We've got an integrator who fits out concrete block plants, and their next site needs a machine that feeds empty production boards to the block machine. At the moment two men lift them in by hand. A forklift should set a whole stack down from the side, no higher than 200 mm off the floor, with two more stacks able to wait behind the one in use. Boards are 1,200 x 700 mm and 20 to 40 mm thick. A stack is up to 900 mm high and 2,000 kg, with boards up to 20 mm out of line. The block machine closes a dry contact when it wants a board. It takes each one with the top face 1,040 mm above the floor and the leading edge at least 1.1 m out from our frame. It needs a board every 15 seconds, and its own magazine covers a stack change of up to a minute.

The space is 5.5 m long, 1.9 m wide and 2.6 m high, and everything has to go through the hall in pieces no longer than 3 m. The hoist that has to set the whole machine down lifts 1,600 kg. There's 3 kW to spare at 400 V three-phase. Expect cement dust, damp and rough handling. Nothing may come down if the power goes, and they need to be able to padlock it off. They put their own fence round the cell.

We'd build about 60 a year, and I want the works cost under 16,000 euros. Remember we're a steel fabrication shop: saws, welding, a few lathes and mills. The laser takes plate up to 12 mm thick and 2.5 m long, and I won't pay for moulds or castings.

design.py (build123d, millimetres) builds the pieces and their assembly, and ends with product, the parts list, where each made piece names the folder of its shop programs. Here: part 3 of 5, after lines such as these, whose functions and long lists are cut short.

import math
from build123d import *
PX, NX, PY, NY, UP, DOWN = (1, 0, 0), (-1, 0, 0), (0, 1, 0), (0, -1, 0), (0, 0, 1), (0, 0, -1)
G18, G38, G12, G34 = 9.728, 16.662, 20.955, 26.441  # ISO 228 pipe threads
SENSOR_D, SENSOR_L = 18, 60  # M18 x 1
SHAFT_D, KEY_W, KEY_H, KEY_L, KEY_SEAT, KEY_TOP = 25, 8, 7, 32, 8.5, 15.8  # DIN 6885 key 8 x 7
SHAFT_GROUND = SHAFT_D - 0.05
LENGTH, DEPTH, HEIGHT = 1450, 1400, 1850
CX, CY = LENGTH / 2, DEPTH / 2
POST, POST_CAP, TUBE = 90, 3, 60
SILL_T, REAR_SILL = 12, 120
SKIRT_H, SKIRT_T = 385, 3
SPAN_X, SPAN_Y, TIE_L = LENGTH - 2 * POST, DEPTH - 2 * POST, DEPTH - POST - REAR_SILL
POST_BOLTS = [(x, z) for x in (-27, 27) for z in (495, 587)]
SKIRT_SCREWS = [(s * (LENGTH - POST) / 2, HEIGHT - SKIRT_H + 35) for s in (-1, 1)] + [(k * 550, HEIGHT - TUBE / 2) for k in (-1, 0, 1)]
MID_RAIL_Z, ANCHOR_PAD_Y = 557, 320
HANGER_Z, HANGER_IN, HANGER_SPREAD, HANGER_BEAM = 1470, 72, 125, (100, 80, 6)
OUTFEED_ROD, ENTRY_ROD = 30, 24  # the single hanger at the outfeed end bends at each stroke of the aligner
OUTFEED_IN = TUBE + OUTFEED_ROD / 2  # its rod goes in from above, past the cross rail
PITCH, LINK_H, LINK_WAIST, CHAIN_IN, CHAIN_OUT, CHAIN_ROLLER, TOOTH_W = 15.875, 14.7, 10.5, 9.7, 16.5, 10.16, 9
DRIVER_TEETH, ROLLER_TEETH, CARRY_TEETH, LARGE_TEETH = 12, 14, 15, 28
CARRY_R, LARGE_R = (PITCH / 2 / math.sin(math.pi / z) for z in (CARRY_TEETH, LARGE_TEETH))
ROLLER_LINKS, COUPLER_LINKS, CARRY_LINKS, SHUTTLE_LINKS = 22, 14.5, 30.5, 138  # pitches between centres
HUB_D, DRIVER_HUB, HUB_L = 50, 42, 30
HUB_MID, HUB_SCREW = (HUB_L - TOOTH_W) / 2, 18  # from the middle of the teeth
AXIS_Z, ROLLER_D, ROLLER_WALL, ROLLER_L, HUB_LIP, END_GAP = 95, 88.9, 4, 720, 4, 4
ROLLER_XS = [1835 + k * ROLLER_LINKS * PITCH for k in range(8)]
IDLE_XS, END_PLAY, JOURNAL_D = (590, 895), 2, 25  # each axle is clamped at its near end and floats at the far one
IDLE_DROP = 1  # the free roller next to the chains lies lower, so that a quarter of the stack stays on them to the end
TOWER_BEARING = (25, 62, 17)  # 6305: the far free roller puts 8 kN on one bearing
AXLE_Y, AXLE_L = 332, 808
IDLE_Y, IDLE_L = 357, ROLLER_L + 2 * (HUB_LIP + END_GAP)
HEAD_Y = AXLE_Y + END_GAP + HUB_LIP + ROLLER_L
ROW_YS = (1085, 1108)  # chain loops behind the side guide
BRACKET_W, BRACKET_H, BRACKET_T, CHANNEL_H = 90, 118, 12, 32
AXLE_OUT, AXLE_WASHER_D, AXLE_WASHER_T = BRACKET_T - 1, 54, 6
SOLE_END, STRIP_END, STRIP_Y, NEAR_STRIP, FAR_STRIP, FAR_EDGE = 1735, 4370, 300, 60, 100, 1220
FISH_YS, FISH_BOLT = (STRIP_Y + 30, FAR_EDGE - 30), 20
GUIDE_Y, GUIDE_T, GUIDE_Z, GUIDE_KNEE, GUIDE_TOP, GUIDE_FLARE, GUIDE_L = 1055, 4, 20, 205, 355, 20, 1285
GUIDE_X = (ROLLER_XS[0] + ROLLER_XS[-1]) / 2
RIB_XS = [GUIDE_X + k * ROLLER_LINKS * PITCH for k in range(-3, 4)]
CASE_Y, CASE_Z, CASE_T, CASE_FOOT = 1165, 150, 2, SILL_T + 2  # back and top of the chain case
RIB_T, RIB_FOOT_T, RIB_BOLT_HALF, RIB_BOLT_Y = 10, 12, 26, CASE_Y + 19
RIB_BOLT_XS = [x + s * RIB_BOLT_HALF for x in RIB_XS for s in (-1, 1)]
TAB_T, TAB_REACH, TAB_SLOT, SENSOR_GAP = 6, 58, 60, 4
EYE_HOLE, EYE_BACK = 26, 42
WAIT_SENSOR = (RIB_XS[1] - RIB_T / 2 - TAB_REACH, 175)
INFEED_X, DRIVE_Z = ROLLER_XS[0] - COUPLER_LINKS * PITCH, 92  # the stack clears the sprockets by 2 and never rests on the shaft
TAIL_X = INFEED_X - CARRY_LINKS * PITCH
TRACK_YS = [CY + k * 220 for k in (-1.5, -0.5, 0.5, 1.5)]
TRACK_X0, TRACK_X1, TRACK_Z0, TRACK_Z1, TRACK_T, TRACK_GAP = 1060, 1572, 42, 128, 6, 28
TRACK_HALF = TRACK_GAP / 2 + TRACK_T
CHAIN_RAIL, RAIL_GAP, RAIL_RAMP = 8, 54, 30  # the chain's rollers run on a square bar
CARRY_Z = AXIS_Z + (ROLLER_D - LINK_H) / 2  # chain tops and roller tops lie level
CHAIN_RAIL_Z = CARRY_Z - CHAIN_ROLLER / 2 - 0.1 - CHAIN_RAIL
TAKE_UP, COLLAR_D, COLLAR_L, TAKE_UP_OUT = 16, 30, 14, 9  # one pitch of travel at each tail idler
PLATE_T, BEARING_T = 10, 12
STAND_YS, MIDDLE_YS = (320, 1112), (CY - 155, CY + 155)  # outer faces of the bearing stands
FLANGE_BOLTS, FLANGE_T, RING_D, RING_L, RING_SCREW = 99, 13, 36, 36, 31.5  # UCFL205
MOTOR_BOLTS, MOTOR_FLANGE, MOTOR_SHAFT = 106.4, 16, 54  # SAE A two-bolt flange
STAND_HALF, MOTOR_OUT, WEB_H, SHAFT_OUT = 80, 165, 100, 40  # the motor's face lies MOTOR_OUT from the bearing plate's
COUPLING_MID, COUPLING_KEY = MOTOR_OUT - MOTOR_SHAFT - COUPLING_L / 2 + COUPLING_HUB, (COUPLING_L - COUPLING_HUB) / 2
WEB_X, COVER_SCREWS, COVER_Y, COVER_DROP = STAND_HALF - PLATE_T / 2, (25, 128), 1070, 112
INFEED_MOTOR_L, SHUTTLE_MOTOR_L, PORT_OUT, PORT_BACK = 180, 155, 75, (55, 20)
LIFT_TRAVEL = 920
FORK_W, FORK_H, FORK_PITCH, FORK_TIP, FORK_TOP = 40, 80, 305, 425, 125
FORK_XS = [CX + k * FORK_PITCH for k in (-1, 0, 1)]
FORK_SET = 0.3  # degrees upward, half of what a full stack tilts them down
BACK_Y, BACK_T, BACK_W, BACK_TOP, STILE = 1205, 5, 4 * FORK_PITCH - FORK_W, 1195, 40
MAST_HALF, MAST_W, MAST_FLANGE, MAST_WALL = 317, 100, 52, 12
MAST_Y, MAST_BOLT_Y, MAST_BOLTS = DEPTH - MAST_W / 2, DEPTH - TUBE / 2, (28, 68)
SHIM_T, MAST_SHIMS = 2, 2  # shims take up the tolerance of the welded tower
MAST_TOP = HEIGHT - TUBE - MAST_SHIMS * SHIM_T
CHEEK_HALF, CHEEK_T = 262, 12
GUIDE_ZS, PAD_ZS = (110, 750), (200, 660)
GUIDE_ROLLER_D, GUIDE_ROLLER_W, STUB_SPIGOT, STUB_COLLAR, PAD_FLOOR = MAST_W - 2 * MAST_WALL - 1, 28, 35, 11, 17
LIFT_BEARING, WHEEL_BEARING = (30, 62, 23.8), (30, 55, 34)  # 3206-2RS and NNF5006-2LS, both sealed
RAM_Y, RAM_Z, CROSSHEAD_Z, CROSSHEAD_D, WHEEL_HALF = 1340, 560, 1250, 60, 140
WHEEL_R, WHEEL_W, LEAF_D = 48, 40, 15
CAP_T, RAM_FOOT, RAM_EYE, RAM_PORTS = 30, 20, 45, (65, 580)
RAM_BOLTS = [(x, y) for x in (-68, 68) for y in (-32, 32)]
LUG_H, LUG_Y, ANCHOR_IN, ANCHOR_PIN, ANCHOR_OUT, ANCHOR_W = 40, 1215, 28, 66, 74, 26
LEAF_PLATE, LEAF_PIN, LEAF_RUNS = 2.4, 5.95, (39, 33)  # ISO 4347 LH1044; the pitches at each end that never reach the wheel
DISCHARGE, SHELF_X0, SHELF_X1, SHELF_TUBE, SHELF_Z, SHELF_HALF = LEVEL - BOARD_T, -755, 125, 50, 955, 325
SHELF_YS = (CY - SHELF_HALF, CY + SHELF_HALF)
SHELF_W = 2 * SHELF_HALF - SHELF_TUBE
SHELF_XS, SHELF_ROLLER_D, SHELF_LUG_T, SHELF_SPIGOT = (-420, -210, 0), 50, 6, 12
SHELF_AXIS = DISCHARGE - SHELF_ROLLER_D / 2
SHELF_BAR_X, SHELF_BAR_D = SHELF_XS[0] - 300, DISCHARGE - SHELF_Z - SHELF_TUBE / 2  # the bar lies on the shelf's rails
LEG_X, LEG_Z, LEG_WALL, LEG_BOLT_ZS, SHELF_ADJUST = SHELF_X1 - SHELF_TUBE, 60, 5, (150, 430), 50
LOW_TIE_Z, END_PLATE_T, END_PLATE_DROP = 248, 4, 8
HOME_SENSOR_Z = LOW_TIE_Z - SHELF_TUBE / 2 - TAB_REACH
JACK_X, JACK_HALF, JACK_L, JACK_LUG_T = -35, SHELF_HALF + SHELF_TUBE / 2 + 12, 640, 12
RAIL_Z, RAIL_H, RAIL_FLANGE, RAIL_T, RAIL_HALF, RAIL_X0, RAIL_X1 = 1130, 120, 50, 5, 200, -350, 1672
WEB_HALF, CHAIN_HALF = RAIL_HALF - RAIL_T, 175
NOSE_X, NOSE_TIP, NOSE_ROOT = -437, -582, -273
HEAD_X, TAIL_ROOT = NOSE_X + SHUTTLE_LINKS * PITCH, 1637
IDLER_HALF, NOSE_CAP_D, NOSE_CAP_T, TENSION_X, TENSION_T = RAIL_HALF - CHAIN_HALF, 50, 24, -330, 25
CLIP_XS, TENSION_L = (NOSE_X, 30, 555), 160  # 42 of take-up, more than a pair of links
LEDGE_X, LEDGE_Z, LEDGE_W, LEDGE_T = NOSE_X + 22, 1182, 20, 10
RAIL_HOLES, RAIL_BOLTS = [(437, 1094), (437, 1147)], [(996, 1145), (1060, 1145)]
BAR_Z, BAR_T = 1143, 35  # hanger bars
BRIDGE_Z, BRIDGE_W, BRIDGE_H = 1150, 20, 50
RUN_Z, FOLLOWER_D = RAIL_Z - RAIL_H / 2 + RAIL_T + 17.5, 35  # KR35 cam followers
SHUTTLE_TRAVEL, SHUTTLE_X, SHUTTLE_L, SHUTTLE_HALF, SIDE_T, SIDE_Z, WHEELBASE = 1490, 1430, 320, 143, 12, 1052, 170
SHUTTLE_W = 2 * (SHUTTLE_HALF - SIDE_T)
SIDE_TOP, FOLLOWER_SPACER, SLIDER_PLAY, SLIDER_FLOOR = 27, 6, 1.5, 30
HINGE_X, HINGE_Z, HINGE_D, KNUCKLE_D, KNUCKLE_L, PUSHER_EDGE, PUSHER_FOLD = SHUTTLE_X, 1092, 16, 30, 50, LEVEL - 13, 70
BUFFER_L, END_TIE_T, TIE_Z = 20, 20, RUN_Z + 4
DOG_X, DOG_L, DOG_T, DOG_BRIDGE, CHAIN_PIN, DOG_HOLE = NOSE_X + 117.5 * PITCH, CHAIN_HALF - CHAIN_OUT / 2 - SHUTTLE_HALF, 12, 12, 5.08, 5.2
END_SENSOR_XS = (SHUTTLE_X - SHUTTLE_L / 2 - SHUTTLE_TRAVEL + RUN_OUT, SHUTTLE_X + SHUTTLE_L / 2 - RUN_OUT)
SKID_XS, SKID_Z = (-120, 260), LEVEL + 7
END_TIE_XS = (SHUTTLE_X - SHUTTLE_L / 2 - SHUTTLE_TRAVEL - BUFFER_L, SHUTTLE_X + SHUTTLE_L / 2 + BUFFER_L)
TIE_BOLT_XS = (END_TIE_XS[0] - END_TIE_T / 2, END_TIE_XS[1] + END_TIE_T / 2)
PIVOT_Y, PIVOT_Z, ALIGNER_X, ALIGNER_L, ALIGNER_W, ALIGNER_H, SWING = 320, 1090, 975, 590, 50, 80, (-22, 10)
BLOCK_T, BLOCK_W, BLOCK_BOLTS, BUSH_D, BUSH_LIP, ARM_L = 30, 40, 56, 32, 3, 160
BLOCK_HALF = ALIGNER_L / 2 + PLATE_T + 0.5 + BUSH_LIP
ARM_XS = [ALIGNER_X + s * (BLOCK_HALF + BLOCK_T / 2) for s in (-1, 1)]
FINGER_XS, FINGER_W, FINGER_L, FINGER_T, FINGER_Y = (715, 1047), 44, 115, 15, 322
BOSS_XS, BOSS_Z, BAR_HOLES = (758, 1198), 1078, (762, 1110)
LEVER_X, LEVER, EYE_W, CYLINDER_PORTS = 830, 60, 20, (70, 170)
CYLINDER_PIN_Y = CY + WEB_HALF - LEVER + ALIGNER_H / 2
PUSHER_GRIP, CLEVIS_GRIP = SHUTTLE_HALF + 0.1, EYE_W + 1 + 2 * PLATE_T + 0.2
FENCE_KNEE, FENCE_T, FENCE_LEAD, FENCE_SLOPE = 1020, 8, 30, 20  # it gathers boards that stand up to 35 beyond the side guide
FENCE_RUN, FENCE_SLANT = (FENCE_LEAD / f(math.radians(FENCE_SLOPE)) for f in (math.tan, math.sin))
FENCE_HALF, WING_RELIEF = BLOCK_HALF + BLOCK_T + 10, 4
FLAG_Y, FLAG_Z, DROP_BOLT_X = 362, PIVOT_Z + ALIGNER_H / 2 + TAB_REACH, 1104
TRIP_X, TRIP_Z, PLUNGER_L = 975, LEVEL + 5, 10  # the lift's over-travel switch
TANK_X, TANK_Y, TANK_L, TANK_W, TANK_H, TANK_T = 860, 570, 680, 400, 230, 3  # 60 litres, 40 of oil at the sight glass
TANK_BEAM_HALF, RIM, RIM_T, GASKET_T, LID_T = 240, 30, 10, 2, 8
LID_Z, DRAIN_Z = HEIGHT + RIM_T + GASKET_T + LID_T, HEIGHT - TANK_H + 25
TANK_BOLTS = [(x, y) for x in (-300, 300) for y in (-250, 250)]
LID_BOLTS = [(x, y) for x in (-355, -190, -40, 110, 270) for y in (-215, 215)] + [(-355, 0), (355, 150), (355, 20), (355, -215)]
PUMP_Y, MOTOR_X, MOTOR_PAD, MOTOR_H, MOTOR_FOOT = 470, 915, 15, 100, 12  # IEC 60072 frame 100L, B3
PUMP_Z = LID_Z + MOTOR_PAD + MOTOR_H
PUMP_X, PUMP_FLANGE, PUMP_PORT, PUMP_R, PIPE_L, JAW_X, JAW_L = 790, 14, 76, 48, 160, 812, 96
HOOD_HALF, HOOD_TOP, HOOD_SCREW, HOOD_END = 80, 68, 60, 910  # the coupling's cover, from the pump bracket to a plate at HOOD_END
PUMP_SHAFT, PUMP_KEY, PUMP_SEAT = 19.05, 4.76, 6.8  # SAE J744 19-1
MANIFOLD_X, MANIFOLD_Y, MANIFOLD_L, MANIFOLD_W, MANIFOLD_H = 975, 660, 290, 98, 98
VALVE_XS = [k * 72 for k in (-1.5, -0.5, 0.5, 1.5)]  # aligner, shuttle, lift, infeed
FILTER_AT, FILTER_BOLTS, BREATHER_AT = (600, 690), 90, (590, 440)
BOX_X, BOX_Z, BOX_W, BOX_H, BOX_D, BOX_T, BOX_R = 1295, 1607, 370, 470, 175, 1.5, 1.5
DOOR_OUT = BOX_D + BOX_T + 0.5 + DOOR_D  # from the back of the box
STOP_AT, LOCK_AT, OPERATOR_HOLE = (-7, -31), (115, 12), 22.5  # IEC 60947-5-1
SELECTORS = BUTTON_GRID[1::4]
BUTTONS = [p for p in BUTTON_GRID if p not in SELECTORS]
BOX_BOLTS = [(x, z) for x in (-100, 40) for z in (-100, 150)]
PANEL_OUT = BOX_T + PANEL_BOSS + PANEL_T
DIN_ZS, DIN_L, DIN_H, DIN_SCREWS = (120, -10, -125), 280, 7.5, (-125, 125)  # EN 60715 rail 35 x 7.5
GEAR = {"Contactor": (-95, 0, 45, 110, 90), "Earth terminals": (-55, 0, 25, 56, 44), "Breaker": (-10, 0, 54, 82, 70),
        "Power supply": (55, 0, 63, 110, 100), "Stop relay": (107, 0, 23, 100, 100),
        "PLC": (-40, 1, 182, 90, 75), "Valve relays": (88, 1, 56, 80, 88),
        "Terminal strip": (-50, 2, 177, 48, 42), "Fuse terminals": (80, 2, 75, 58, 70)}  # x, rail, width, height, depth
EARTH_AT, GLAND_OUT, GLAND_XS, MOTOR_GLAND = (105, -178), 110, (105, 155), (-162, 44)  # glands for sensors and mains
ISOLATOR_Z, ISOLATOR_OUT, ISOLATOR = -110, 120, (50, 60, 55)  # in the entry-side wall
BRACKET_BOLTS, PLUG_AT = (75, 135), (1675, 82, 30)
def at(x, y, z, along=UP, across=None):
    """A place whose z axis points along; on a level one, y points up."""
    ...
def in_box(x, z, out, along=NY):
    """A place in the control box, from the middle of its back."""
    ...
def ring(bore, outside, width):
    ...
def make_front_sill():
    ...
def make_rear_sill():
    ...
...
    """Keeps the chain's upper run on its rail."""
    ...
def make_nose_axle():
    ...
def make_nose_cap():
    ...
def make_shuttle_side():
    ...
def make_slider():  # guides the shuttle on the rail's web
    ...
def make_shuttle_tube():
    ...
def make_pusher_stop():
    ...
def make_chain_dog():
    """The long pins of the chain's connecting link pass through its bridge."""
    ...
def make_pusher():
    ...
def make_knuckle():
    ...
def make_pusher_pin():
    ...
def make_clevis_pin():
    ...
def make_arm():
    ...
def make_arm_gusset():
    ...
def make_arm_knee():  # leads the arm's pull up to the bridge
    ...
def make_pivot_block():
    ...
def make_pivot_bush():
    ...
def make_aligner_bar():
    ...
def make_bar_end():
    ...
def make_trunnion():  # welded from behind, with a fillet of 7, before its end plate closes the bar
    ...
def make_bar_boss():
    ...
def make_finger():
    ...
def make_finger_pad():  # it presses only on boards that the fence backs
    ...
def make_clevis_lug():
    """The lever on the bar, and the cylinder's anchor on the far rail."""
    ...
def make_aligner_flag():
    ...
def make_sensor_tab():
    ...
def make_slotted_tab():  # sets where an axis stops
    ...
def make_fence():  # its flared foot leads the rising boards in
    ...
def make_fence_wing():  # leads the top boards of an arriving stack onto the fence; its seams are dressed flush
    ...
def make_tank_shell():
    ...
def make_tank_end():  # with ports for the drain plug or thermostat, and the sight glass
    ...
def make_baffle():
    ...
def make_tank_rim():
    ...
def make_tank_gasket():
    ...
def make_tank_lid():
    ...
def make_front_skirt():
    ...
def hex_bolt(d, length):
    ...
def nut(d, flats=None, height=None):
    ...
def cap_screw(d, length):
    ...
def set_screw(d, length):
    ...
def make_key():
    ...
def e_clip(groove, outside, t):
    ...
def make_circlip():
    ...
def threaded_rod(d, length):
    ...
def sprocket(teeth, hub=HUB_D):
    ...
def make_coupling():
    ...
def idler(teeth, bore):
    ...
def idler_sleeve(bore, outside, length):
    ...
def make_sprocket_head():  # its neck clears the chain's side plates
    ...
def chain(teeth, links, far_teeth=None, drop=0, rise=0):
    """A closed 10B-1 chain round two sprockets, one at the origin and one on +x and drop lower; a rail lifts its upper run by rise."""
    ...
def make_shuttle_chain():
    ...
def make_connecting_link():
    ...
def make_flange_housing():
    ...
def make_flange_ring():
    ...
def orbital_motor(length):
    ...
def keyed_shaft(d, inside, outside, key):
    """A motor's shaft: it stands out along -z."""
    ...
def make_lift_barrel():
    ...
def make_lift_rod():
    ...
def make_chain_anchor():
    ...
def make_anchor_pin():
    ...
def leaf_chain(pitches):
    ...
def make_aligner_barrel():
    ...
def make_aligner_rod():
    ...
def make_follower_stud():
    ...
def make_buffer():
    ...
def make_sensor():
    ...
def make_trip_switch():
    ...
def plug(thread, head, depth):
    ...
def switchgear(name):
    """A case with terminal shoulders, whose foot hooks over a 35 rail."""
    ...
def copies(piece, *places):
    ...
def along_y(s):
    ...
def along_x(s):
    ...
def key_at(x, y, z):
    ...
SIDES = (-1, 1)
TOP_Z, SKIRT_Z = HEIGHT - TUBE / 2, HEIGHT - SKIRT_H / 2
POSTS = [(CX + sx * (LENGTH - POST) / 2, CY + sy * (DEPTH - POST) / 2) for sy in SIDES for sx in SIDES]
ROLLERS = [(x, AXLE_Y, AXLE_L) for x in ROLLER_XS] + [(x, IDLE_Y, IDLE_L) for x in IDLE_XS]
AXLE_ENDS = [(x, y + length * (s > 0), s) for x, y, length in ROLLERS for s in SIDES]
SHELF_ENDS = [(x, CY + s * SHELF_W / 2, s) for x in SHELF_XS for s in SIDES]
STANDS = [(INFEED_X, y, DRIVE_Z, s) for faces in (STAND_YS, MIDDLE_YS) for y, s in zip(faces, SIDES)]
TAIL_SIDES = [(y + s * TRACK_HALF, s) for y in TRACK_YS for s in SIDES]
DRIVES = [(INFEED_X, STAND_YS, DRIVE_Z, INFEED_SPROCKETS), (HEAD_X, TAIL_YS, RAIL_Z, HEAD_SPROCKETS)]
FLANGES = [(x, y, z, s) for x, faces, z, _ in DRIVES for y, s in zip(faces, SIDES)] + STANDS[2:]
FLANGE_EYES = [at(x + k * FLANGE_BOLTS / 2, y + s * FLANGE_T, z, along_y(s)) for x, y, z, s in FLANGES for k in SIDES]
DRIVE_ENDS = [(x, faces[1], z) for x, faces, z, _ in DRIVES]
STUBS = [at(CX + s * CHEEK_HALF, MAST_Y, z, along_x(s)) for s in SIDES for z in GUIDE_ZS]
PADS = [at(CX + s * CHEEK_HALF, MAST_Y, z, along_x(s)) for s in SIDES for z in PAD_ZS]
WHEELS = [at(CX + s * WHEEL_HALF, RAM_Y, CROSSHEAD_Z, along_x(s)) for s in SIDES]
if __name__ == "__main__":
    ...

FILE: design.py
    SEATS, WHEEL_SEATS = [p * Pos(0, 0, STUB_COLLAR) for p in STUBS], [p * Pos(0, 0, -WHEEL_BEARING[2] / 2) for p in WHEELS]
    ANCHORS = [(CX + s * WHEEL_HALF, y, z) for y, z in ((RAM_Y + WHEEL_R, RAM_Z), (RAM_Y - WHEEL_R, FORK_TOP + LUG_H)) for s in SIDES]
    ANCHOR_PINS = [at(x + ANCHOR_W / 2, y, z + ANCHOR_PIN, PX) for x, y, z in ANCHORS]
    MAST_XS = [CX + s * (MAST_HALF + b) for s in SIDES for b in MAST_BOLTS]
    HANGERS = [(OUTFEED_IN, CY), *[(LENGTH - HANGER_IN, CY + s * HANGER_SPREAD) for s in SIDES]]
    HANGER_L, HANGER_NUTS = 440, ((BAR_Z + BAR_T, UP), (HANGER_Z, DOWN), (HANGER_Z + HANGER_BEAM[1], UP))
    FOLLOWERS = [(SHUTTLE_X + sx * WHEELBASE / 2, CY + s * SHUTTLE_HALF, s) for s in SIDES for sx in SIDES]
    SLIDERS = [at(SHUTTLE_X + sx * (SHUTTLE_L - STILE) / 2, CY + s * SHUTTLE_HALF, RUN_Z, along_y(s)) for s in SIDES for sx in SIDES]
    DOGS = [at(DOG_X, CY + s * SHUTTLE_HALF, RAIL_Z - LARGE_R, along_y(s)) for s in SIDES]
    PIN_Z, CLEVIS_X = PIVOT_Z + LEVER, LEVER_X - EYE_W / 2 - 0.5 - PLATE_T
    STATIONS = [MANIFOLD_X + x for x in VALVE_XS]
    MODULE_Z = LID_Z + MANIFOLD_H
    CORNER = (CX - MAST_HALF - TAB_REACH, MAST_Y - 30)
    SWITCH_ZS = (FORK_TOP - FORK_H + 9, FORK_TOP + LIFT_TRAVEL - 9)  # the fork beam's leading edge arrives about 6 before each stop
    TAB_Z = BRIDGE_Z + TAB_T / 2
    # Each sensor: where its nut bears, the way it looks, and how far ahead its face stands. Stack waiting,
    # stack home, lift bottom, lift top, board at level, shuttle out, shuttle home, aligner open, lift over-travel.
    SENSORS = [((WAIT_SENSOR[0], GUIDE_Y + EYE_BACK + 7, WAIT_SENSOR[1]), NY, 7), ((SHELF_X1 + END_PLATE_T - EYE_BACK - 7, CY, HOME_SENSOR_Z), PX, 7),
               *[((*CORNER, z), NY, CORNER[1] - BACK_Y - FORK_H - SENSOR_GAP) for z in SWITCH_ZS],
               ((ARM_XS[0] - BRIDGE_W / 2 - TAB_REACH, CY, TAB_Z), DOWN, 25),
               *[((x, CY + WEB_HALF - TAB_REACH, TAB_Z), DOWN, TAB_Z - RUN_Z - SIDE_TOP - SENSOR_GAP) for x in END_SENSOR_XS],
               ((ARM_XS[0] - TAB_T / 2, FLAG_Y, FLAG_Z), PX, 36),
               ((TRIP_X, CY + RAIL_HALF + TAB_REACH, PIVOT_Z + TAB_T), DOWN, PIVOT_Z + TAB_T - TRIP_Z - PLUNGER_L)]
    SENSOR_FACES = [at(*p, way) * Pos(0, 0, ahead) for p, way, ahead in SENSORS]
    IN_SLOTS = (2, 3, 5, 6)
    SUCTION = at(PUMP_X - PUMP_PORT, PUMP_Y, LID_Z + GASKET_T)
    OPERATORS = [*BUTTONS, *SELECTORS, STOP_AT]
    GLANDS = [in_box(0, BOX_H / 2, GLAND_OUT, UP), *[in_box(x, -BOX_H / 2, GLAND_OUT, DOWN) for x in GLAND_XS], in_box(*MOTOR_GLAND, 0, PY)]
    ISOLATOR_AT = in_box(BOX_W / 2, ISOLATOR_Z, ISOLATOR_OUT, PX)
    INSIDE = Pos(0, 0, -BOX_T) * Rot(180, 0, 0)
    MOUNTS = [(in_box(*p, BOX_T), SKIRT_T) for p in BOX_BOLTS] + [(in_box(x, BOX_T - BOX_H / 2, 55, UP), 4) for x in BRACKET_BOLTS]
    EARTHS = [in_box(60, BOX_T - BOX_H / 2, 140, UP), in_box(-135, -185, DOOR_OUT - BOX_T, PY)]  # box and door

    def axis_z(x):
        return AXIS_Z - IDLE_DROP * (x == IDLE_XS[1])

    def tab(k, across):
        return at(*SENSORS[k][0], SENSORS[k][1], across)

    def on_rail(name):
        return in_box(GEAR[name][0], DIN_ZS[GEAR[name][1]], PANEL_OUT) * switchgear(name)

    assembly = Compound(children=[
        at(0, POST / 2, SILL_T / 2, PX) * make_front_sill(),  # Front sill-1
        at(0, DEPTH - REAR_SILL / 2, SILL_T / 2, PX) * make_rear_sill(),  # Rear sill-1
        *copies(make_end_sill(), *[at(x, POST, SILL_T / 2, PY) for x, _ in POSTS[:2]]),  # End sill
        at(POST / 2, ANCHOR_PAD_Y, SILL_T) * make_anchor_pad(),  # Anchor pad-1
        *copies(make_floor_tie(), *[at(x, POST, SILL_T / 2, PY) for x in IDLE_XS]),  # Floor tie
        at(*POSTS[0], SILL_T) * make_outfeed_post(),  # Outfeed post-1
        *copies(make_post(), *[at(*p, SILL_T, UP, way) for p, way in zip(POSTS[1:], (PX, PY, PX))]),  # Post
        *copies(make_post_cap(), *[at(*p, HEIGHT - POST_CAP) for p in POSTS]),  # Post cap
        at(POST, TUBE / 2, TOP_Z, PX) * make_front_rail(),  # Front rail-1
        at(POST, DEPTH - TUBE / 2, TOP_Z, PX) * make_rear_rail(),  # Rear rail-1
        *copies(make_rail_sleeve(), *[at(x, MAST_BOLT_Y, HEIGHT - TUBE) for x in MAST_XS]),  # Rail sleeve
        *copies(make_cross_rail(), at(TUBE / 2, POST, TOP_Z, PY), at(LENGTH - TUBE / 2, POST, TOP_Z, PY), at(POST / 2, POST, MID_RAIL_Z, PY)),  # Cross rail
        *copies(make_tank_beam(), *[at(TUBE, TANK_Y + s * TANK_BEAM_HALF, TOP_Z, PX) for s in SIDES]),  # Tank beam
        *copies(make_upright(), *[at(POST / 2, y, SILL_T, UP, NY) for y in SHELF_YS]),  # Upright
        *copies(make_hanger_beam(), *[at(CX + s * (LENGTH - HANGER_BEAM[0]) / 2, CY - s * SPAN_Y / 2, HANGER_Z + HANGER_BEAM[1] / 2, along_y(s)) for s in SIDES]),  # Hanger beam
        at(CX, 0, SKIRT_Z, NY) * make_front_skirt(),  # Front skirt-1
        at(CX, DEPTH, SKIRT_Z, PY) * make_rear_skirt(),  # Rear skirt-1
        *copies(cap_screw(5, 10), *[at(CX + x, DEPTH + SKIRT_T, z, PY) for x, z in SKIRT_SCREWS]),  # Skirt screw
        *copies(make_end_skirt(), at(0, CY, SKIRT_Z, NX), at(LENGTH, CY, SKIRT_Z, PX)),  # End skirt
        *copies(make_jack_lug(), *[at(JACK_X, CY + s * JACK_HALF, MID_RAIL_Z - JACK_LUG_T / 2) for s in SIDES]),  # Jack lug
        at(CX, RAM_Y, SILL_T) * make_pedestal(),  # Pedestal-1
        at(CX, RAM_Y, RAM_Z - CAP_T) * make_pedestal_cap(),  # Pedestal cap-1
        *copies(make_lift_stop(), *[at(x, BACK_Y + FORK_H / 2, SILL_T) for x in IDLE_XS]),  # Lift stop
        at(BOX_X + sum(BRACKET_BOLTS) / 2, 0, BOX_Z - BOX_H / 2) * make_box_bracket(),  # Box bracket-1

        at(LENGTH, STRIP_Y, 0) * make_sole_plate(),  # Sole plate-1
        *copies(make_track_plate(), *[at(TAIL_X, y + TRACK_T * (s < 0), DRIVE_Z, NY) for y, s in TAIL_SIDES]),  # Track plate
        *copies(make_take_up_lug(), *[at(TAIL_X + COLLAR_D / 2 + 6, y + s * TAKE_UP_OUT, DRIVE_Z, PX, along_y(s)) for y, s in TAIL_SIDES]),  # Take-up lug
        *copies(cap_screw(8, 40), *[at(TAIL_X + COLLAR_D / 2 + 40, y + s * TAKE_UP_OUT, DRIVE_Z, PX) for y, s in TAIL_SIDES]),  # Take-up screw
        *copies(make_wear_bar(), *[at(TAIL_X + RAIL_GAP, y, CHAIN_RAIL_Z - 10, PX) for y in TRACK_YS]),  # Wear bar
        *copies(make_chain_rail(), *[at(TAIL_X + RAIL_GAP, y, CHAIN_RAIL_Z + CHAIN_RAIL / 2, PX) for y in TRACK_YS]),  # Chain rail
        at(LENGTH - POST / 2, POST, (TRACK_Z0 + TRACK_Z1) / 2, PY) * make_track_brace(),  # Track brace-1
        *copies(make_bearing_stand(), *[at(x, y + BEARING_T * (s < 0), z, NY) for x, y, z, s in STANDS]),  # Bearing stand
        *copies(make_cover_web(), *[at(INFEED_X + s * WEB_X, STAND_YS[1], DRIVE_Z, PY) for s in SIDES]),  # Cover web
        *copies(make_motor_web(), *[at(HEAD_X + s * WEB_X, TAIL_YS[1], RAIL_Z, PY) for s in SIDES]),  # Motor web
        at(INFEED_X, STAND_YS[1] + MOTOR_OUT, DRIVE_Z, NY) * make_motor_plate(),  # Infeed motor plate-1
        at(HEAD_X, TAIL_YS[1] + MOTOR_OUT, RAIL_Z, NY) * make_motor_plate(),  # Motor plate-1
        at(INFEED_X, STAND_YS[1], DRIVE_Z + WEB_H / 2) * make_drive_cover(),  # Drive cover-1
        *copies(cap_screw(5, 12), *[at(INFEED_X + s * WEB_X, STAND_YS[1] + y, DRIVE_Z + WEB_H / 2 + CASE_T) for s in SIDES for y in COVER_SCREWS],
                *[at(x + BEARING_T / 2, PUMP_Y + s * HOOD_SCREW, PUMP_Z + HOOD_TOP + CASE_T) for x in (PUMP_X, HOOD_END) for s in SIDES]),  # Cover screw
        at(INFEED_X, STAND_YS[0] - SHAFT_OUT, DRIVE_Z, PY) * make_infeed_shaft(),  # Infeed shaft-1
        at(HEAD_X, TAIL_YS[0] - SHAFT_OUT, RAIL_Z, PY) * make_head_shaft(),  # Head shaft-1
        *copies(make_coupling(), *[at(x, y + COUPLING_MID, z, PY) for x, y, z in DRIVE_ENDS]),  # Coupling
        *copies(sprocket(CARRY_TEETH), *[at(INFEED_X, y, DRIVE_Z, PY) for y in TRACK_YS]),  # Infeed sprocket
        at(INFEED_X, ROW_YS[0], DRIVE_Z, NY) * sprocket(DRIVER_TEETH, DRIVER_HUB),  # Driver sprocket-1
        *copies(sprocket(LARGE_TEETH), *[at(HEAD_X, y, RAIL_Z, along_y(s)) for y, s in HEAD_SPROCKETS]),  # Head sprocket
        *copies(make_key(), *[key_at(x, y, z) for x, faces, z, wheels in DRIVES for y in (*drive_keys(faces, wheels), faces[1] + COUPLING_MID + COUPLING_KEY)]),  # Key
        *copies(make_key(), at(JAW_X + JAW_L - 18, PUMP_Y, PUMP_Z + 10, UP, PY)),  # Key
        *copies(set_screw(8, 10), *[at(x, y, z + KEY_SEAT + KEY_H + 10) for x, faces, z, wheels in DRIVES
                                   for y in (*[y + s * HUB_SCREW for y, s in wheels], *[faces[1] + COUPLING_MID + s * COUPLING_KEY for s in SIDES])]),  # Hub screw
        *copies(set_screw(8, 10), at(JAW_X + 18, PUMP_Y, PUMP_Z + PUMP_SEAT + PUMP_KEY + 10), at(JAW_X + JAW_L - 12, PUMP_Y, PUMP_Z + 10 + KEY_H + 10)),  # Hub screw
        *copies(make_flange_housing(), *[at(x, y, z, along_y(s)) for x, y, z, s in FLANGES]),  # Flange housing
        *copies(make_flange_ring(), *[at(x, y, z, along_y(s)) for x, y, z, s in FLANGES]),  # Flange ring
        *copies(set_screw(6, 6), *[at(x, y + s * RING_SCREW, z + SHAFT_GROUND / 2 + 6) for x, y, z, s in FLANGES]),  # Ring screw
        *copies(ring(13, 24, 2.5), *FLANGE_EYES),  # Flange washer
        *copies(hex_bolt(12, 30), *[p * Pos(0, 0, 2.5) for p in FLANGE_EYES]),  # Flange bolt
        at(INFEED_X, STAND_YS[1] + MOTOR_OUT, DRIVE_Z, PY) * orbital_motor(INFEED_MOTOR_L),  # Infeed motor-1
        at(HEAD_X, TAIL_YS[1] + MOTOR_OUT, RAIL_Z, PY, PX) * orbital_motor(SHUTTLE_MOTOR_L),  # Shuttle motor-1
        at(INFEED_X, STAND_YS[1] + MOTOR_OUT, DRIVE_Z, PY) * keyed_shaft(SHAFT_D, 29, MOTOR_SHAFT, MOTOR_OUT - COUPLING_MID - COUPLING_KEY),  # Infeed motor shaft-1
        at(HEAD_X, TAIL_YS[1] + MOTOR_OUT, RAIL_Z, PY) * keyed_shaft(SHAFT_D, 29, MOTOR_SHAFT, MOTOR_OUT - COUPLING_MID - COUPLING_KEY),  # Shuttle motor shaft-1
        *copies(cap_screw(12, 30), *[at(x, y + MOTOR_OUT + MOTOR_FLANGE, z + s * MOTOR_BOLTS / 2, PY) for x, y, z in DRIVE_ENDS for s in SIDES]),  # Motor screw
        *copies(idler(CARRY_TEETH, 26.1), *[at(TAIL_X, y, DRIVE_Z, PY) for y in TRACK_YS]),  # Tail sprocket
        *copies(idler_sleeve(16.2, 26, TRACK_GAP), *[at(TAIL_X, y, DRIVE_Z, PY) for y in TRACK_YS]),  # Tail sleeve
        *copies(ring(16.2, COLLAR_D, COLLAR_L), *[at(TAIL_X, y, DRIVE_Z, along_y(s)) for y, s in TAIL_SIDES]),  # Tail collar
        *copies(hex_bolt(16, 90), *[at(TAIL_X, y - TRACK_HALF - COLLAR_L, DRIVE_Z, NY) for y in TRACK_YS]),  # Tail bolt
        *copies(nut(16), *[at(TAIL_X, y + TRACK_HALF + COLLAR_L, DRIVE_Z, PY) for y in TRACK_YS]),  # Tail nut
        *copies(chain(CARRY_TEETH, CARRY_LINKS, rise=CARRY_Z - DRIVE_Z - CARRY_R), *[at(TAIL_X, y, DRIVE_Z, NY) for y in TRACK_YS]),  # Carrying chain
        at(ROLLER_XS[0], ROW_YS[0], AXIS_Z, PY) * chain(ROLLER_TEETH, COUPLER_LINKS, DRIVER_TEETH, AXIS_Z - DRIVE_Z),  # Coupling chain-1

        at(SOLE_END, STRIP_Y + NEAR_STRIP / 2, SILL_T / 2, PX) * make_near_strip(),  # Near strip-1
        at(SOLE_END, FAR_EDGE - FAR_STRIP / 2, SILL_T / 2, PX) * make_far_strip(),  # Far strip-1
        *copies(make_fish_plate(), *[at(SOLE_END, y, SILL_T) for y in FISH_YS]),  # Fish plate
        *copies(make_conveyor_tie(), *[at(x, AXLE_Y, SILL_T + CHANNEL_H, PY, PX) for x in ROLLER_XS]),  # Conveyor tie
        *copies(make_tower_tie(), *[at(x, IDLE_Y, SILL_T + CHANNEL_H, PY, PX) for x in IDLE_XS]),  # Tower tie
        *copies(make_roller_bracket(), *[at(x, y + END_PLAY * (s > 0), axis_z(x), along_y(s)) for x, y, s in AXLE_ENDS[:-2]]),  # Roller bracket
        *copies(make_low_bracket(), *[at(x, y + END_PLAY * (s > 0), axis_z(x), along_y(s)) for x, y, s in AXLE_ENDS[-2:]]),  # Low bracket
        *copies(make_roller_tube(), *[at(x, y + END_GAP + HUB_LIP, axis_z(x), PY) for x, y, _ in ROLLERS]),  # Roller tube
        *copies(make_roller_hub(), *[at(x, AXLE_Y + END_GAP, AXIS_Z, PY) for x in ROLLER_XS]),  # Roller hub
        *copies(make_tower_hub(), *[at(x, y - s * END_GAP, axis_z(x), along_y(-s)) for x, y, s in AXLE_ENDS[-4:]]),  # Tower hub
        *copies(make_sprocket_head(), *[at(x, HEAD_Y, AXIS_Z, PY) for x in ROLLER_XS]),  # Sprocket head
        *copies(make_conveyor_axle(), *[at(x, AXLE_Y - AXLE_OUT, AXIS_Z, PY) for x in ROLLER_XS]),  # Conveyor axle
        *copies(make_tower_axle(), *[at(x, IDLE_Y - AXLE_OUT, axis_z(x), PY) for x in IDLE_XS]),  # Tower axle
        *copies(ring(25, 33.6, 15), *[at(x, y - s * END_GAP, axis_z(x), along_y(-s)) for x, y, s in AXLE_ENDS[:-4]]),  # Roller inner ring
        *copies(ring(34, 52, 15), *[at(x, y - s * END_GAP, axis_z(x), along_y(-s)) for x, y, s in AXLE_ENDS[:-4]]),  # Roller outer ring
        *copies(ring(TOWER_BEARING[0], 38, TOWER_BEARING[2]), *[at(x, y - s * END_GAP, axis_z(x), along_y(-s)) for x, y, s in AXLE_ENDS[-4:]]),  # Tower inner ring
        *copies(ring(38.4, *TOWER_BEARING[1:]), *[at(x, y - s * END_GAP, axis_z(x), along_y(-s)) for x, y, s in AXLE_ENDS[-4:]]),  # Tower outer ring
        *copies(ring(25.1, 33, END_GAP), *[at(x, y, axis_z(x), along_y(-s)) for x, y, s in AXLE_ENDS]),  # Roller spacer
        *copies(make_axle_washer(), *[at(x, y - BRACKET_T, axis_z(x), NY) for x, y, _ in ROLLERS]),  # Axle washer

        *copies(hex_bolt(12, 25), *[at(x, y - BRACKET_T - AXLE_WASHER_T, axis_z(x), NY) for x, y, _ in ROLLERS]),  # Axle bolt
        *copies(chain(ROLLER_TEETH, ROLLER_LINKS), *[at(x, ROW_YS[(k + 1) % 2], AXIS_Z, NY) for k, x in enumerate(ROLLER_XS[:-1])]),  # Roller chain
        at(GUIDE_X, GUIDE_Y, 0) * make_inner_guide(),  # Inner guide-1
        at(GUIDE_X, GUIDE_Y, 0) * make_outer_guide(),  # Outer guide-1
        *copies(make_chain_case(), *[at(x, CASE_Y, CASE_Z) for x in (GUIDE_X - GUIDE_L, GUIDE_X)]),  # Chain case
        at(GUIDE_X + GUIDE_L, CASE_Y, CASE_Z, PX) * make_case_end(),  # Case end-1
        *copies(make_guide_rib(), *[at(x - RIB_T / 2, CASE_Y, 0, PX) for x in RIB_XS]),  # Guide rib
        *copies(make_rib_foot(), *[at(x, CASE_Y, SILL_T) for x in RIB_XS]),  # Rib foot
        *copies(ring(10.5, 20, 2), *[at(x, RIB_BOLT_Y, SILL_T + RIB_FOOT_T) for x in RIB_BOLT_XS]),  # Rib washer
        *copies(hex_bolt(10, 25), *[at(x, RIB_BOLT_Y, SILL_T + RIB_FOOT_T + 2) for x in RIB_BOLT_XS]),  # Rib bolt
        *copies(hex_bolt(10, 20), *[at(x, MAST_BOLT_Y, SILL_T + PLATE_T) for x in MAST_XS], *[at(SOLE_END - FISH_BOLT, y, SILL_T + PLATE_T) for y in FISH_YS]),  # Sill bolt

        *copies(make_mast_track(), *[at(CX + s * MAST_HALF, MAST_Y, SILL_T + PLATE_T, UP, along_y(s)) for s in SIDES]),  # Mast track
        *copies(make_mast_foot(), *[at(CX + s * MAST_HALF, MAST_Y, SILL_T + PLATE_T * (s < 0), (0, 0, s), along_x(s)) for s in SIDES]),  # Mast foot
        *copies(make_mast_head(), *[at(CX + s * MAST_HALF, MAST_Y, MAST_TOP - PLATE_T * (s > 0), (0, 0, s), along_x(s)) for s in SIDES]),  # Mast head
        *copies(make_mast_shim(), *[at(CX + s * MAST_HALF, MAST_BOLT_Y, MAST_TOP + k * SHIM_T, UP, along_x(s)) for k in range(MAST_SHIMS) for s in SIDES]),  # Mast shim
        *copies(hex_bolt(10, 80), *[at(x, MAST_BOLT_Y, HEIGHT) for x in MAST_XS]),  # Mast bolt
        *copies(make_fork(), *[at(x, BACK_Y - BACK_T, FORK_TOP, NY) * Rot(-FORK_SET, 0, 0) * Pos(0, -FORK_H / 2, -BACK_T - FORK_H) for x in FORK_XS]),  # Fork
        *copies(make_fork_beam(), *[at(CX - BACK_W / 2 + k * FORK_PITCH, BACK_Y + FORK_H / 2, FORK_TOP - FORK_H / 2, PX) for k in range(4)]),  # Fork beam
        *copies(make_stile(), *[at(CX + s * (BACK_W - STILE) / 2, BACK_Y + STILE / 2, FORK_TOP, UP, NX) for s in SIDES]),  # Stile
        at(CX - BACK_W / 2, BACK_Y + STILE / 2, BACK_TOP - STILE / 2, PX) * make_top_stile(),  # Top stile-1
        at(CX - BACK_W / 2 + STILE, BACK_Y + TUBE / 2, GUIDE_ZS[1], PX) * make_carriage_beam(),  # Carriage beam-1
        at(CX, BACK_Y, (FORK_TOP + BACK_TOP) / 2, NY) * make_backing_plate(),  # Backing plate-1
        *copies(make_cheek(), *[at(CX + s * (CHEEK_HALF - CHEEK_T / 2) - CHEEK_T / 2, MAST_Y, 0, PX) for s in SIDES]),  # Cheek
        *copies(make_chain_lug(), *[at(CX + s * WHEEL_HALF, LUG_Y, FORK_TOP + LUG_H / 2, PY) for s in SIDES]),  # Chain lug
        *copies(make_stub_axle(), *STUBS),  # Stub axle
        *copies(make_guide_roller(), *[p * Pos(0, 0, LIFT_BEARING[2] - GUIDE_ROLLER_W) for p in SEATS[:4]]),  # Guide roller
        *copies(ring(11, 40, SHIM_T), *PADS),  # Pad shim
        *copies(make_thrust_pad(), *[p * Pos(0, 0, SHIM_T) for p in PADS]),  # Thrust pad
        *copies(cap_screw(10, 30), *[p * Pos(0, 0, SHIM_T + PAD_FLOOR) for p in PADS]),  # Pad screw
        *copies(ring(LIFT_BEARING[0], 41, LIFT_BEARING[2]), *SEATS),  # Lift inner ring
        *copies(ring(41.1, *LIFT_BEARING[1:]), *SEATS),  # Lift outer ring
        *copies(ring(WHEEL_BEARING[0], 41, WHEEL_BEARING[2]), *WHEEL_SEATS),  # Wheel inner ring
        *copies(ring(41.1, *WHEEL_BEARING[1:]), *WHEEL_SEATS),  # Wheel outer ring
        *copies(make_circlip(), *[p * Pos(0, 0, size[2] + 0.05) for seats, size in ((SEATS, LIFT_BEARING), (WHEEL_SEATS, WHEEL_BEARING)) for p in seats]),  # Circlip
        at(CX, RAM_Y, RAM_Z) * make_lift_barrel(),  # Lift barrel-1
        at(CX, RAM_Y, RAM_Z) * make_lift_rod(),  # Lift rod-1
        *copies(cap_screw(12, 40), *[at(CX + x, RAM_Y + y, RAM_Z + RAM_FOOT) for x, y in RAM_BOLTS]),  # Barrel screw
        at(CX, RAM_Y, CROSSHEAD_Z, PX) * make_crosshead(),  # Crosshead-1
        at(CX, RAM_Y, CROSSHEAD_Z + CROSSHEAD_D / 2 - 0.03 + 16) * set_screw(12, 16),  # Crosshead screw-1
        *copies(make_chain_wheel(), *[p * Pos(0, 0, -WHEEL_W / 2) for p in WHEELS]),  # Chain wheel
        *copies(make_chain_anchor(), *[at(*p) for p in ANCHORS]),  # Chain anchor
        *copies(nut(16), *[at(*p) for p in ANCHORS]),  # Anchor nut
        *copies(leaf_chain(LEAF_RUNS[0]), *[at(x, y, z + ANCHOR_PIN) for x, y, z in ANCHORS[:2]]),  # Leaf chain
        *copies(leaf_chain(LEAF_RUNS[1]), *[at(x, y, z + ANCHOR_PIN) for x, y, z in ANCHORS[2:]]),  # Leaf chain end
        *copies(make_anchor_pin(), *ANCHOR_PINS),  # Anchor pin
        *copies(e_clip(4, 9, 0.7), *[p * Pos(0, 0, -ANCHOR_W - 0.82) * Rot(0, 0, -90) for p in ANCHOR_PINS]),  # Anchor clip

        *copies(make_shelf_rail(), *[at(SHELF_X0, y, SHELF_Z, PX) for y in SHELF_YS]),  # Shelf rail
        *copies(make_shelf_leg(), *[at(LEG_X, y, LEG_Z, UP, NY) for y in SHELF_YS]),  # Shelf leg
        *copies(make_shelf_tie(), *[at(SHELF_X1 - SHELF_TUBE / 2, CY - SHELF_W / 2, z, PY) for z in (LOW_TIE_Z, SHELF_Z)]),  # Shelf tie
        at(SHELF_X0 + 5, CY - SHELF_W / 2, SHELF_Z, PY) * make_shelf_lip(),  # Shelf lip-1
        at(SHELF_BAR_X, CY - SHELF_HALF, DISCHARGE - SHELF_BAR_D / 2, PY) * make_shelf_bar(),  # Shelf bar-1
        at(SHELF_X1, CY, 0, PX) * make_end_plate(),  # End plate-1
        *copies(make_shelf_lug(), *[at(x, y + END_PLAY * (s > 0), SHELF_AXIS, along_y(s)) for x, y, s in SHELF_ENDS]),  # Shelf lug
        *copies(make_shelf_roller(), *[at(x, CY - SHELF_W / 2 + END_GAP, SHELF_AXIS, PY) for x in SHELF_XS]),  # Shelf roller
        *copies(make_shelf_axle(), *[at(x, CY - SHELF_W / 2, SHELF_AXIS, PY) for x in SHELF_XS]),  # Shelf axle
        *copies(ring(20, 27, 12), *[at(x, y - s * END_GAP, SHELF_AXIS, along_y(-s)) for x, y, s in SHELF_ENDS]),  # Shelf inner ring
        *copies(ring(27.4, 42, 12), *[at(x, y - s * END_GAP, SHELF_AXIS, along_y(-s)) for x, y, s in SHELF_ENDS]),  # Shelf outer ring
        *copies(ring(20.1, 26, END_GAP - 0.3), *[at(x, y, SHELF_AXIS, along_y(-s)) for x, y, s in SHELF_ENDS]),  # Shelf spacer
        *copies(ring(6.4, 17, 3), *[at(x, y - SHELF_LUG_T, SHELF_AXIS, NY) for x, y, _ in SHELF_ENDS[::2]]),  # Shelf washer
        *copies(cap_screw(6, 16), *[at(x, y - SHELF_LUG_T - 3, SHELF_AXIS, NY) for x, y, _ in SHELF_ENDS[::2]]),  # Shelf screw
        *copies(threaded_rod(24, JACK_L), *[at(JACK_X, CY + s * JACK_HALF, SHELF_Z + 20) for s in SIDES]),  # Jack rod
        *copies(nut(24), *[at(JACK_X, CY + s * JACK_HALF, MID_RAIL_Z + k * JACK_LUG_T / 2, (0, 0, k)) for k in SIDES for s in SIDES]),  # Jack nut
        *copies(ring(8.4, 16, 1.6), *[at(LEG_X + LEG_WALL, y, z, PX) for y in SHELF_YS for z in LEG_BOLT_ZS]),  # Leg washer
        *copies(hex_bolt(8, 16), *[at(LEG_X + LEG_WALL + 1.6, y, z, PX) for y in SHELF_YS for z in LEG_BOLT_ZS]),  # Leg bolt
        *copies(hex_bolt(10, 20), *[at(POST / 2 + x, 0, z, NY) for x, z in POST_BOLTS]),  # Post bolt

        at(RAIL_X0, CY - RAIL_HALF, RAIL_Z, PX) * make_near_rail(),  # Near rail-1
        at(RAIL_X1, CY + RAIL_HALF, RAIL_Z, NX) * make_far_rail(),  # Far rail-1
        *copies(make_keeper(), *[at(END_TIE_XS[0] + 40, CY + s * (WEB_HALF - 20), RUN_Z + FOLLOWER_D / 2 + 4.8, PX) for s in SIDES]),  # Keeper
        at(OUTFEED_IN, CY - WEB_HALF, BAR_Z + BAR_T / 2, PY) * make_outfeed_bar(),  # Outfeed bar-1
        at(LENGTH - HANGER_IN, CY - WEB_HALF, BAR_Z + BAR_T / 2, PY) * make_entry_bar(),  # Entry bar-1
        *copies(make_rail_bridge(), *[at(x, CY - WEB_HALF, BRIDGE_Z, PY) for x in ARM_XS]),  # Rail bridge
        at(SKID_XS[0], CY + RAIL_HALF + TAB_T, SKID_Z, NY) * make_skid(),  # Skid-1
        *copies(hex_bolt(8, 10), *[at(x, CY - RAIL_HALF, z, NY) for x, z in RAIL_BOLTS]),  # Rail bolt
        *copies(make_end_tie(), *[at(x, CY - WEB_HALF, TIE_Z, PY) for x in TIE_BOLT_XS]),  # End tie
        *copies(hex_bolt(10, 20), *[at(x, CY + s * RAIL_HALF, TIE_Z, along_y(s)) for s in SIDES for x in TIE_BOLT_XS]),  # Tie bolt
        *copies(make_buffer(), *[at(x, CY, TIE_Z, along_x(-s)) for x, s in zip(END_TIE_XS, SIDES)]),  # Buffer
        *copies(make_nose_plate(), at(NOSE_X, TAIL_YS[0] + BEARING_T, RAIL_Z, NY), at(NOSE_X, TAIL_YS[1], RAIL_Z, NY)),  # Nose plate
        *copies(make_nose_ledge(), *[at(LEDGE_X, y + s * LEDGE_W / 2, LEDGE_Z, PX) for y, s in zip(TAIL_YS, SIDES)]),  # Nose ledge
        *copies(make_tail_plate(), at(HEAD_X, TAIL_YS[0] + BEARING_T, RAIL_Z, NY), at(HEAD_X, TAIL_YS[1], RAIL_Z, NY)),  # Tail plate
        *copies(make_tension_block(), *[at(TENSION_X, y + s * 15, RAIL_Z, PX, along_y(s)) for y, s in zip(TAIL_YS, SIDES)]),  # Tension block
        *copies(hex_bolt(12, TENSION_L), *[at(NOSE_X + NOSE_CAP_D / 2 + TENSION_L, y + s * (NOSE_CAP_T / 2 + 2), RAIL_Z, PX, UP) for y, s in zip(TAIL_YS, SIDES)]),  # Tension bolt
        *copies(nut(12), *[at(TENSION_X + TENSION_T, y + s * (NOSE_CAP_T / 2 + 2), RAIL_Z, PX, UP) for y, s in zip(TAIL_YS, SIDES)]),  # Tension nut
        *copies(make_chain_clip(), *[at(CLIP_XS[0], y, RAIL_Z + 48, along_y(s)) for y, s in zip(TAIL_YS, SIDES)],
                *[at(x, CY + s * RAIL_HALF, RAIL_Z + 30, along_y(s)) for x, s in zip(CLIP_XS[:0:-1], SIDES)]),  # Chain clip
        at(NOSE_X, TAIL_YS[0] + 1, RAIL_Z, PY) * make_nose_axle(),  # Nose axle-1
        *copies(make_nose_cap(), *[at(NOSE_X, y, RAIL_Z, along_y(s)) for y, s in zip(TAIL_YS, SIDES)]),  # Nose cap
        *copies(cap_screw(12, 30), *[at(NOSE_X, y + s * (NOSE_CAP_T - 13), RAIL_Z, along_y(s)) for y, s in zip(TAIL_YS, SIDES)]),  # Nose screw
        *copies(idler(LARGE_TEETH, 38.1), *[at(NOSE_X, CY + s * CHAIN_HALF, RAIL_Z, PY) for s in SIDES]),  # Nose sprocket
        *copies(idler_sleeve(SHAFT_D, 38, 2 * IDLER_HALF), *[at(NOSE_X, CY + s * CHAIN_HALF, RAIL_Z, PY) for s in SIDES]),  # Nose sleeve
        *copies(make_shuttle_chain(), *[at(NOSE_X, CY + s * CHAIN_HALF, RAIL_Z, NY) for s in SIDES]),  # Shuttle chain
        at(*HANGERS[0], BAR_Z + HANGER_L) * threaded_rod(OUTFEED_ROD, HANGER_L),  # Outfeed hanger rod-1
        *copies(nut(OUTFEED_ROD), *[at(*HANGERS[0], z, way) for z, way in HANGER_NUTS]),  # Outfeed hanger nut
        *copies(threaded_rod(ENTRY_ROD, HANGER_L), *[at(*p, BAR_Z + HANGER_L) for p in HANGERS[1:]]),  # Hanger rod
        *copies(nut(ENTRY_ROD), *[at(*p, z, way) for z, way in HANGER_NUTS for p in HANGERS[1:]]),  # Hanger nut

        *copies(make_shuttle_side(), *[at(SHUTTLE_X, CY + s * (SHUTTLE_HALF - SIDE_T / 2) + SIDE_T / 2, RUN_Z, NY) for s in SIDES]),  # Shuttle side
        *copies(make_shuttle_tube(), *[at(SHUTTLE_X + s * (SHUTTLE_L - STILE) / 2, CY - SHUTTLE_W / 2, RUN_Z, PY) for s in SIDES]),  # Shuttle tube
        at(HINGE_X + PLATE_T / 2 + 15, CY - SHUTTLE_W / 2, SIDE_Z + 8, PY) * make_pusher_stop(),  # Pusher stop-1
        *copies(make_chain_dog(), *DOGS),  # Chain dog
        *copies(make_connecting_link(), *[p * Pos(0, 0, DOG_L + CHAIN_OUT) for p in DOGS]),  # Connecting link
        *copies(e_clip(4, 9, 0.7), *[p * Pos(k * PITCH / 2, 0, DOG_L - DOG_BRIDGE - 0.82) * Rot(0, 0, 90) for p in DOGS for k in SIDES]),  # Link clip
        *copies(make_slider(), *SLIDERS),  # Slider
        *copies(cap_screw(8, 40), *[p * Pos(0, 0, SLIDER_FLOOR) for p in SLIDERS]),  # Slider screw
        *copies(make_follower_stud(), *[at(x, y + s * FOLLOWER_SPACER, RUN_Z, along_y(s)) for x, y, s in FOLLOWERS]),  # Follower stud
        *copies(ring(24.1, FOLLOWER_D, 18), *[at(x, y + s * (FOLLOWER_SPACER + 1.5), RUN_Z, along_y(s)) for x, y, s in FOLLOWERS]),  # Follower roller
        *copies(ring(16.2, 30, FOLLOWER_SPACER), *[at(x, y, RUN_Z, along_y(s)) for x, y, s in FOLLOWERS]),  # Follower washer
        *copies(nut(16, height=8), *[at(x, y - s * SIDE_T, RUN_Z, along_y(-s)) for x, y, s in FOLLOWERS]),  # Follower nut
        at(HINGE_X - PLATE_T / 2, CY, HINGE_Z, PX) * make_pusher(),  # Pusher-1
        *copies(make_knuckle(), *[at(HINGE_X, CY + s * (SHUTTLE_W / 2 - 1), HINGE_Z, along_y(-s)) for s in SIDES]),  # Knuckle
        at(HINGE_X, CY, HINGE_Z, PY) * make_pusher_pin(),  # Pusher pin-1
        *copies(make_clevis_pin(), *[at(CLEVIS_X, y, PIN_Z, PX) for y in (PIVOT_Y, CYLINDER_PIN_Y)]),  # Clevis pin
        *copies(e_clip(12, 23, 1.3), *[at(CLEVIS_X + CLEVIS_GRIP + 0.02, y, PIN_Z, PX) for y in (PIVOT_Y, CYLINDER_PIN_Y)],
                *[at(HINGE_X, CY + s * (PUSHER_GRIP + 0.02), HINGE_Z, along_y(s), DOWN) for s in SIDES]),  # E-clip

        *copies(make_arm(), *[at(x, CY + s * RAIL_HALF, PIVOT_Z, along_y(s)) for s in SIDES for x in ARM_XS]),  # Arm
        at(ARM_XS[0] - BLOCK_T / 2, CY - RAIL_HALF, PIVOT_Z + 10) * make_arm_gusset(),  # Arm gusset-1
        *copies(make_arm_knee(), *[at(x - s * BEARING_T / 2, CY + s * RAIL_HALF, PIVOT_Z + ALIGNER_H / 2, along_x(s)) for s in SIDES for x in ARM_XS]),  # Arm knee
        *copies(make_pivot_block(), *[at(x, PIVOT_Y, PIVOT_Z) for x in ARM_XS]),  # Pivot block
        *copies(make_pivot_bush(), *[at(ALIGNER_X + s * BLOCK_HALF, PIVOT_Y, PIVOT_Z, along_x(s)) for s in SIDES]),  # Pivot bush
        *copies(cap_screw(10, 55), *[at(x, PIVOT_Y - BLOCK_W / 2, PIVOT_Z + s * BLOCK_BOLTS / 2, NY) for x in ARM_XS for s in SIDES]),  # Block screw
        at(ALIGNER_X - ALIGNER_L / 2, PIVOT_Y, PIVOT_Z, PX) * make_aligner_bar(),  # Aligner bar-1
        *copies(make_bar_end(), *[at(ALIGNER_X + s * ALIGNER_L / 2, PIVOT_Y, PIVOT_Z, along_x(s)) for s in SIDES]),  # Bar end
        *copies(make_trunnion(), *[at(ALIGNER_X + s * (ALIGNER_L / 2 - 8), PIVOT_Y, PIVOT_Z, along_x(s)) for s in SIDES]),  # Trunnion
        *copies(make_bar_boss(), *[at(x, PIVOT_Y - ALIGNER_W / 2, BOSS_Z, NY) for x in BOSS_XS]),  # Bar boss
        at(DROP_BOLT_X, PIVOT_Y, PIVOT_Z - ALIGNER_H / 2 - 74, DOWN) * hex_bolt(8, 80),  # Drop bolt-1
        at(DROP_BOLT_X, PIVOT_Y, PIVOT_Z - ALIGNER_H / 2, DOWN) * nut(8),  # Drop nut-1
        *copies(make_finger(), *[at(x, FINGER_Y, PIVOT_Z - ALIGNER_H / 2, PY) for x in FINGER_XS]),  # Finger
        *copies(make_finger_pad(), *[at(x, FINGER_Y + FINGER_T, PIVOT_Z - ALIGNER_H / 2, PY) for x in FINGER_XS]),  # Finger pad
        *copies(make_clevis_lug(), *[at(LEVER_X + s * (EYE_W + 1 + PLATE_T) / 2 - PLATE_T / 2, y, PIN_Z, PX, way)
                                    for y, way in ((PIVOT_Y, PY), (CYLINDER_PIN_Y, UP)) for s in SIDES]),  # Clevis lug
        at(ALIGNER_X - ALIGNER_L / 2 + 9, PIVOT_Y, PIVOT_Z + ALIGNER_H / 2, PX) * make_aligner_flag(),  # Aligner flag-1
        at(LEVER_X, CYLINDER_PIN_Y, PIN_Z, NY) * make_aligner_barrel(),  # Aligner barrel-1
        at(LEVER_X, CYLINDER_PIN_Y, PIN_Z, NY) * make_aligner_rod(),  # Aligner rod-1
        at(ALIGNER_X, CY + RAIL_HALF + ARM_L, PIVOT_Z, PY) * make_fence(),  # Fence-1
        at(ALIGNER_X + FENCE_HALF - FENCE_RUN, CY + RAIL_HALF + ARM_L + FENCE_T, FENCE_KNEE, NY) * Rot(0, FENCE_SLOPE, 0) * make_fence_wing(),  # Fence wing-1
        *copies(hex_bolt(10, 25), *[at(x, CY + RAIL_HALF + ARM_L + FENCE_T, PIVOT_Z + s * BLOCK_BOLTS / 2, PY) for x in ARM_XS for s in SIDES]),  # Fence bolt
        *copies(make_sensor_tab(), tab(0, UP), tab(1, NY)),  # Eye tab
        *copies(make_sensor_tab(), tab(4, NY), tab(7, PY), tab(8, NX)),  # Sensor tab
        *copies(make_slotted_tab(), tab(2, UP) * Pos(20, 0), tab(3, UP) * Pos(-20, 0)),  # Mast tab
        *copies(make_slotted_tab(), tab(5, PX), tab(6, PX)),  # Slotted tab
        *copies(make_sensor(), *[SENSOR_FACES[k] for k in (0, 1, 4)]),  # Photo eye
        *copies(make_sensor(), *[SENSOR_FACES[k] for k in (2, 3, 5, 6, 7)]),  # Sensor
        SENSOR_FACES[8] * make_trip_switch(),  # Trip switch-1
        *copies(nut(SENSOR_D, 24, 4), *[at(*p, way) * Pos(0, 0, -4) for p, way, _ in SENSORS], *[tab(k, None) * Pos(0, 0, TAB_T) for k in IN_SLOTS]),  # Sensor nut

        at(TANK_X, TANK_Y, HEIGHT) * make_tank_shell(),  # Tank shell-1
        *copies(make_tank_end(), *[at(TANK_X + s * (TANK_L / 2 - RIM_T), TANK_Y, HEIGHT, along_x(s)) for s in SIDES]),  # Tank end
        at(FILTER_AT[0] + 55, TANK_Y, HEIGHT, PX) * make_baffle(),  # Baffle-1
        at(TANK_X, TANK_Y, HEIGHT) * make_tank_rim(),  # Tank rim-1
        at(TANK_X, TANK_Y, HEIGHT + RIM_T) * make_tank_gasket(),  # Tank gasket-1
        at(TANK_X, TANK_Y, LID_Z - LID_T) * make_tank_lid(),  # Tank lid-1
        *copies(hex_bolt(8, 20), *[at(TANK_X + x, TANK_Y + y, HEIGHT + RIM_T) for x, y in TANK_BOLTS]),  # Tank bolt
        *copies(hex_bolt(8, 20), *[at(TANK_X + x, TANK_Y + y, LID_Z) for x, y in LID_BOLTS]),  # Lid bolt
        at(TANK_X - TANK_L / 2, TANK_Y, DRAIN_Z, NX) * plug(G12, 26, 10),  # Drain plug-1
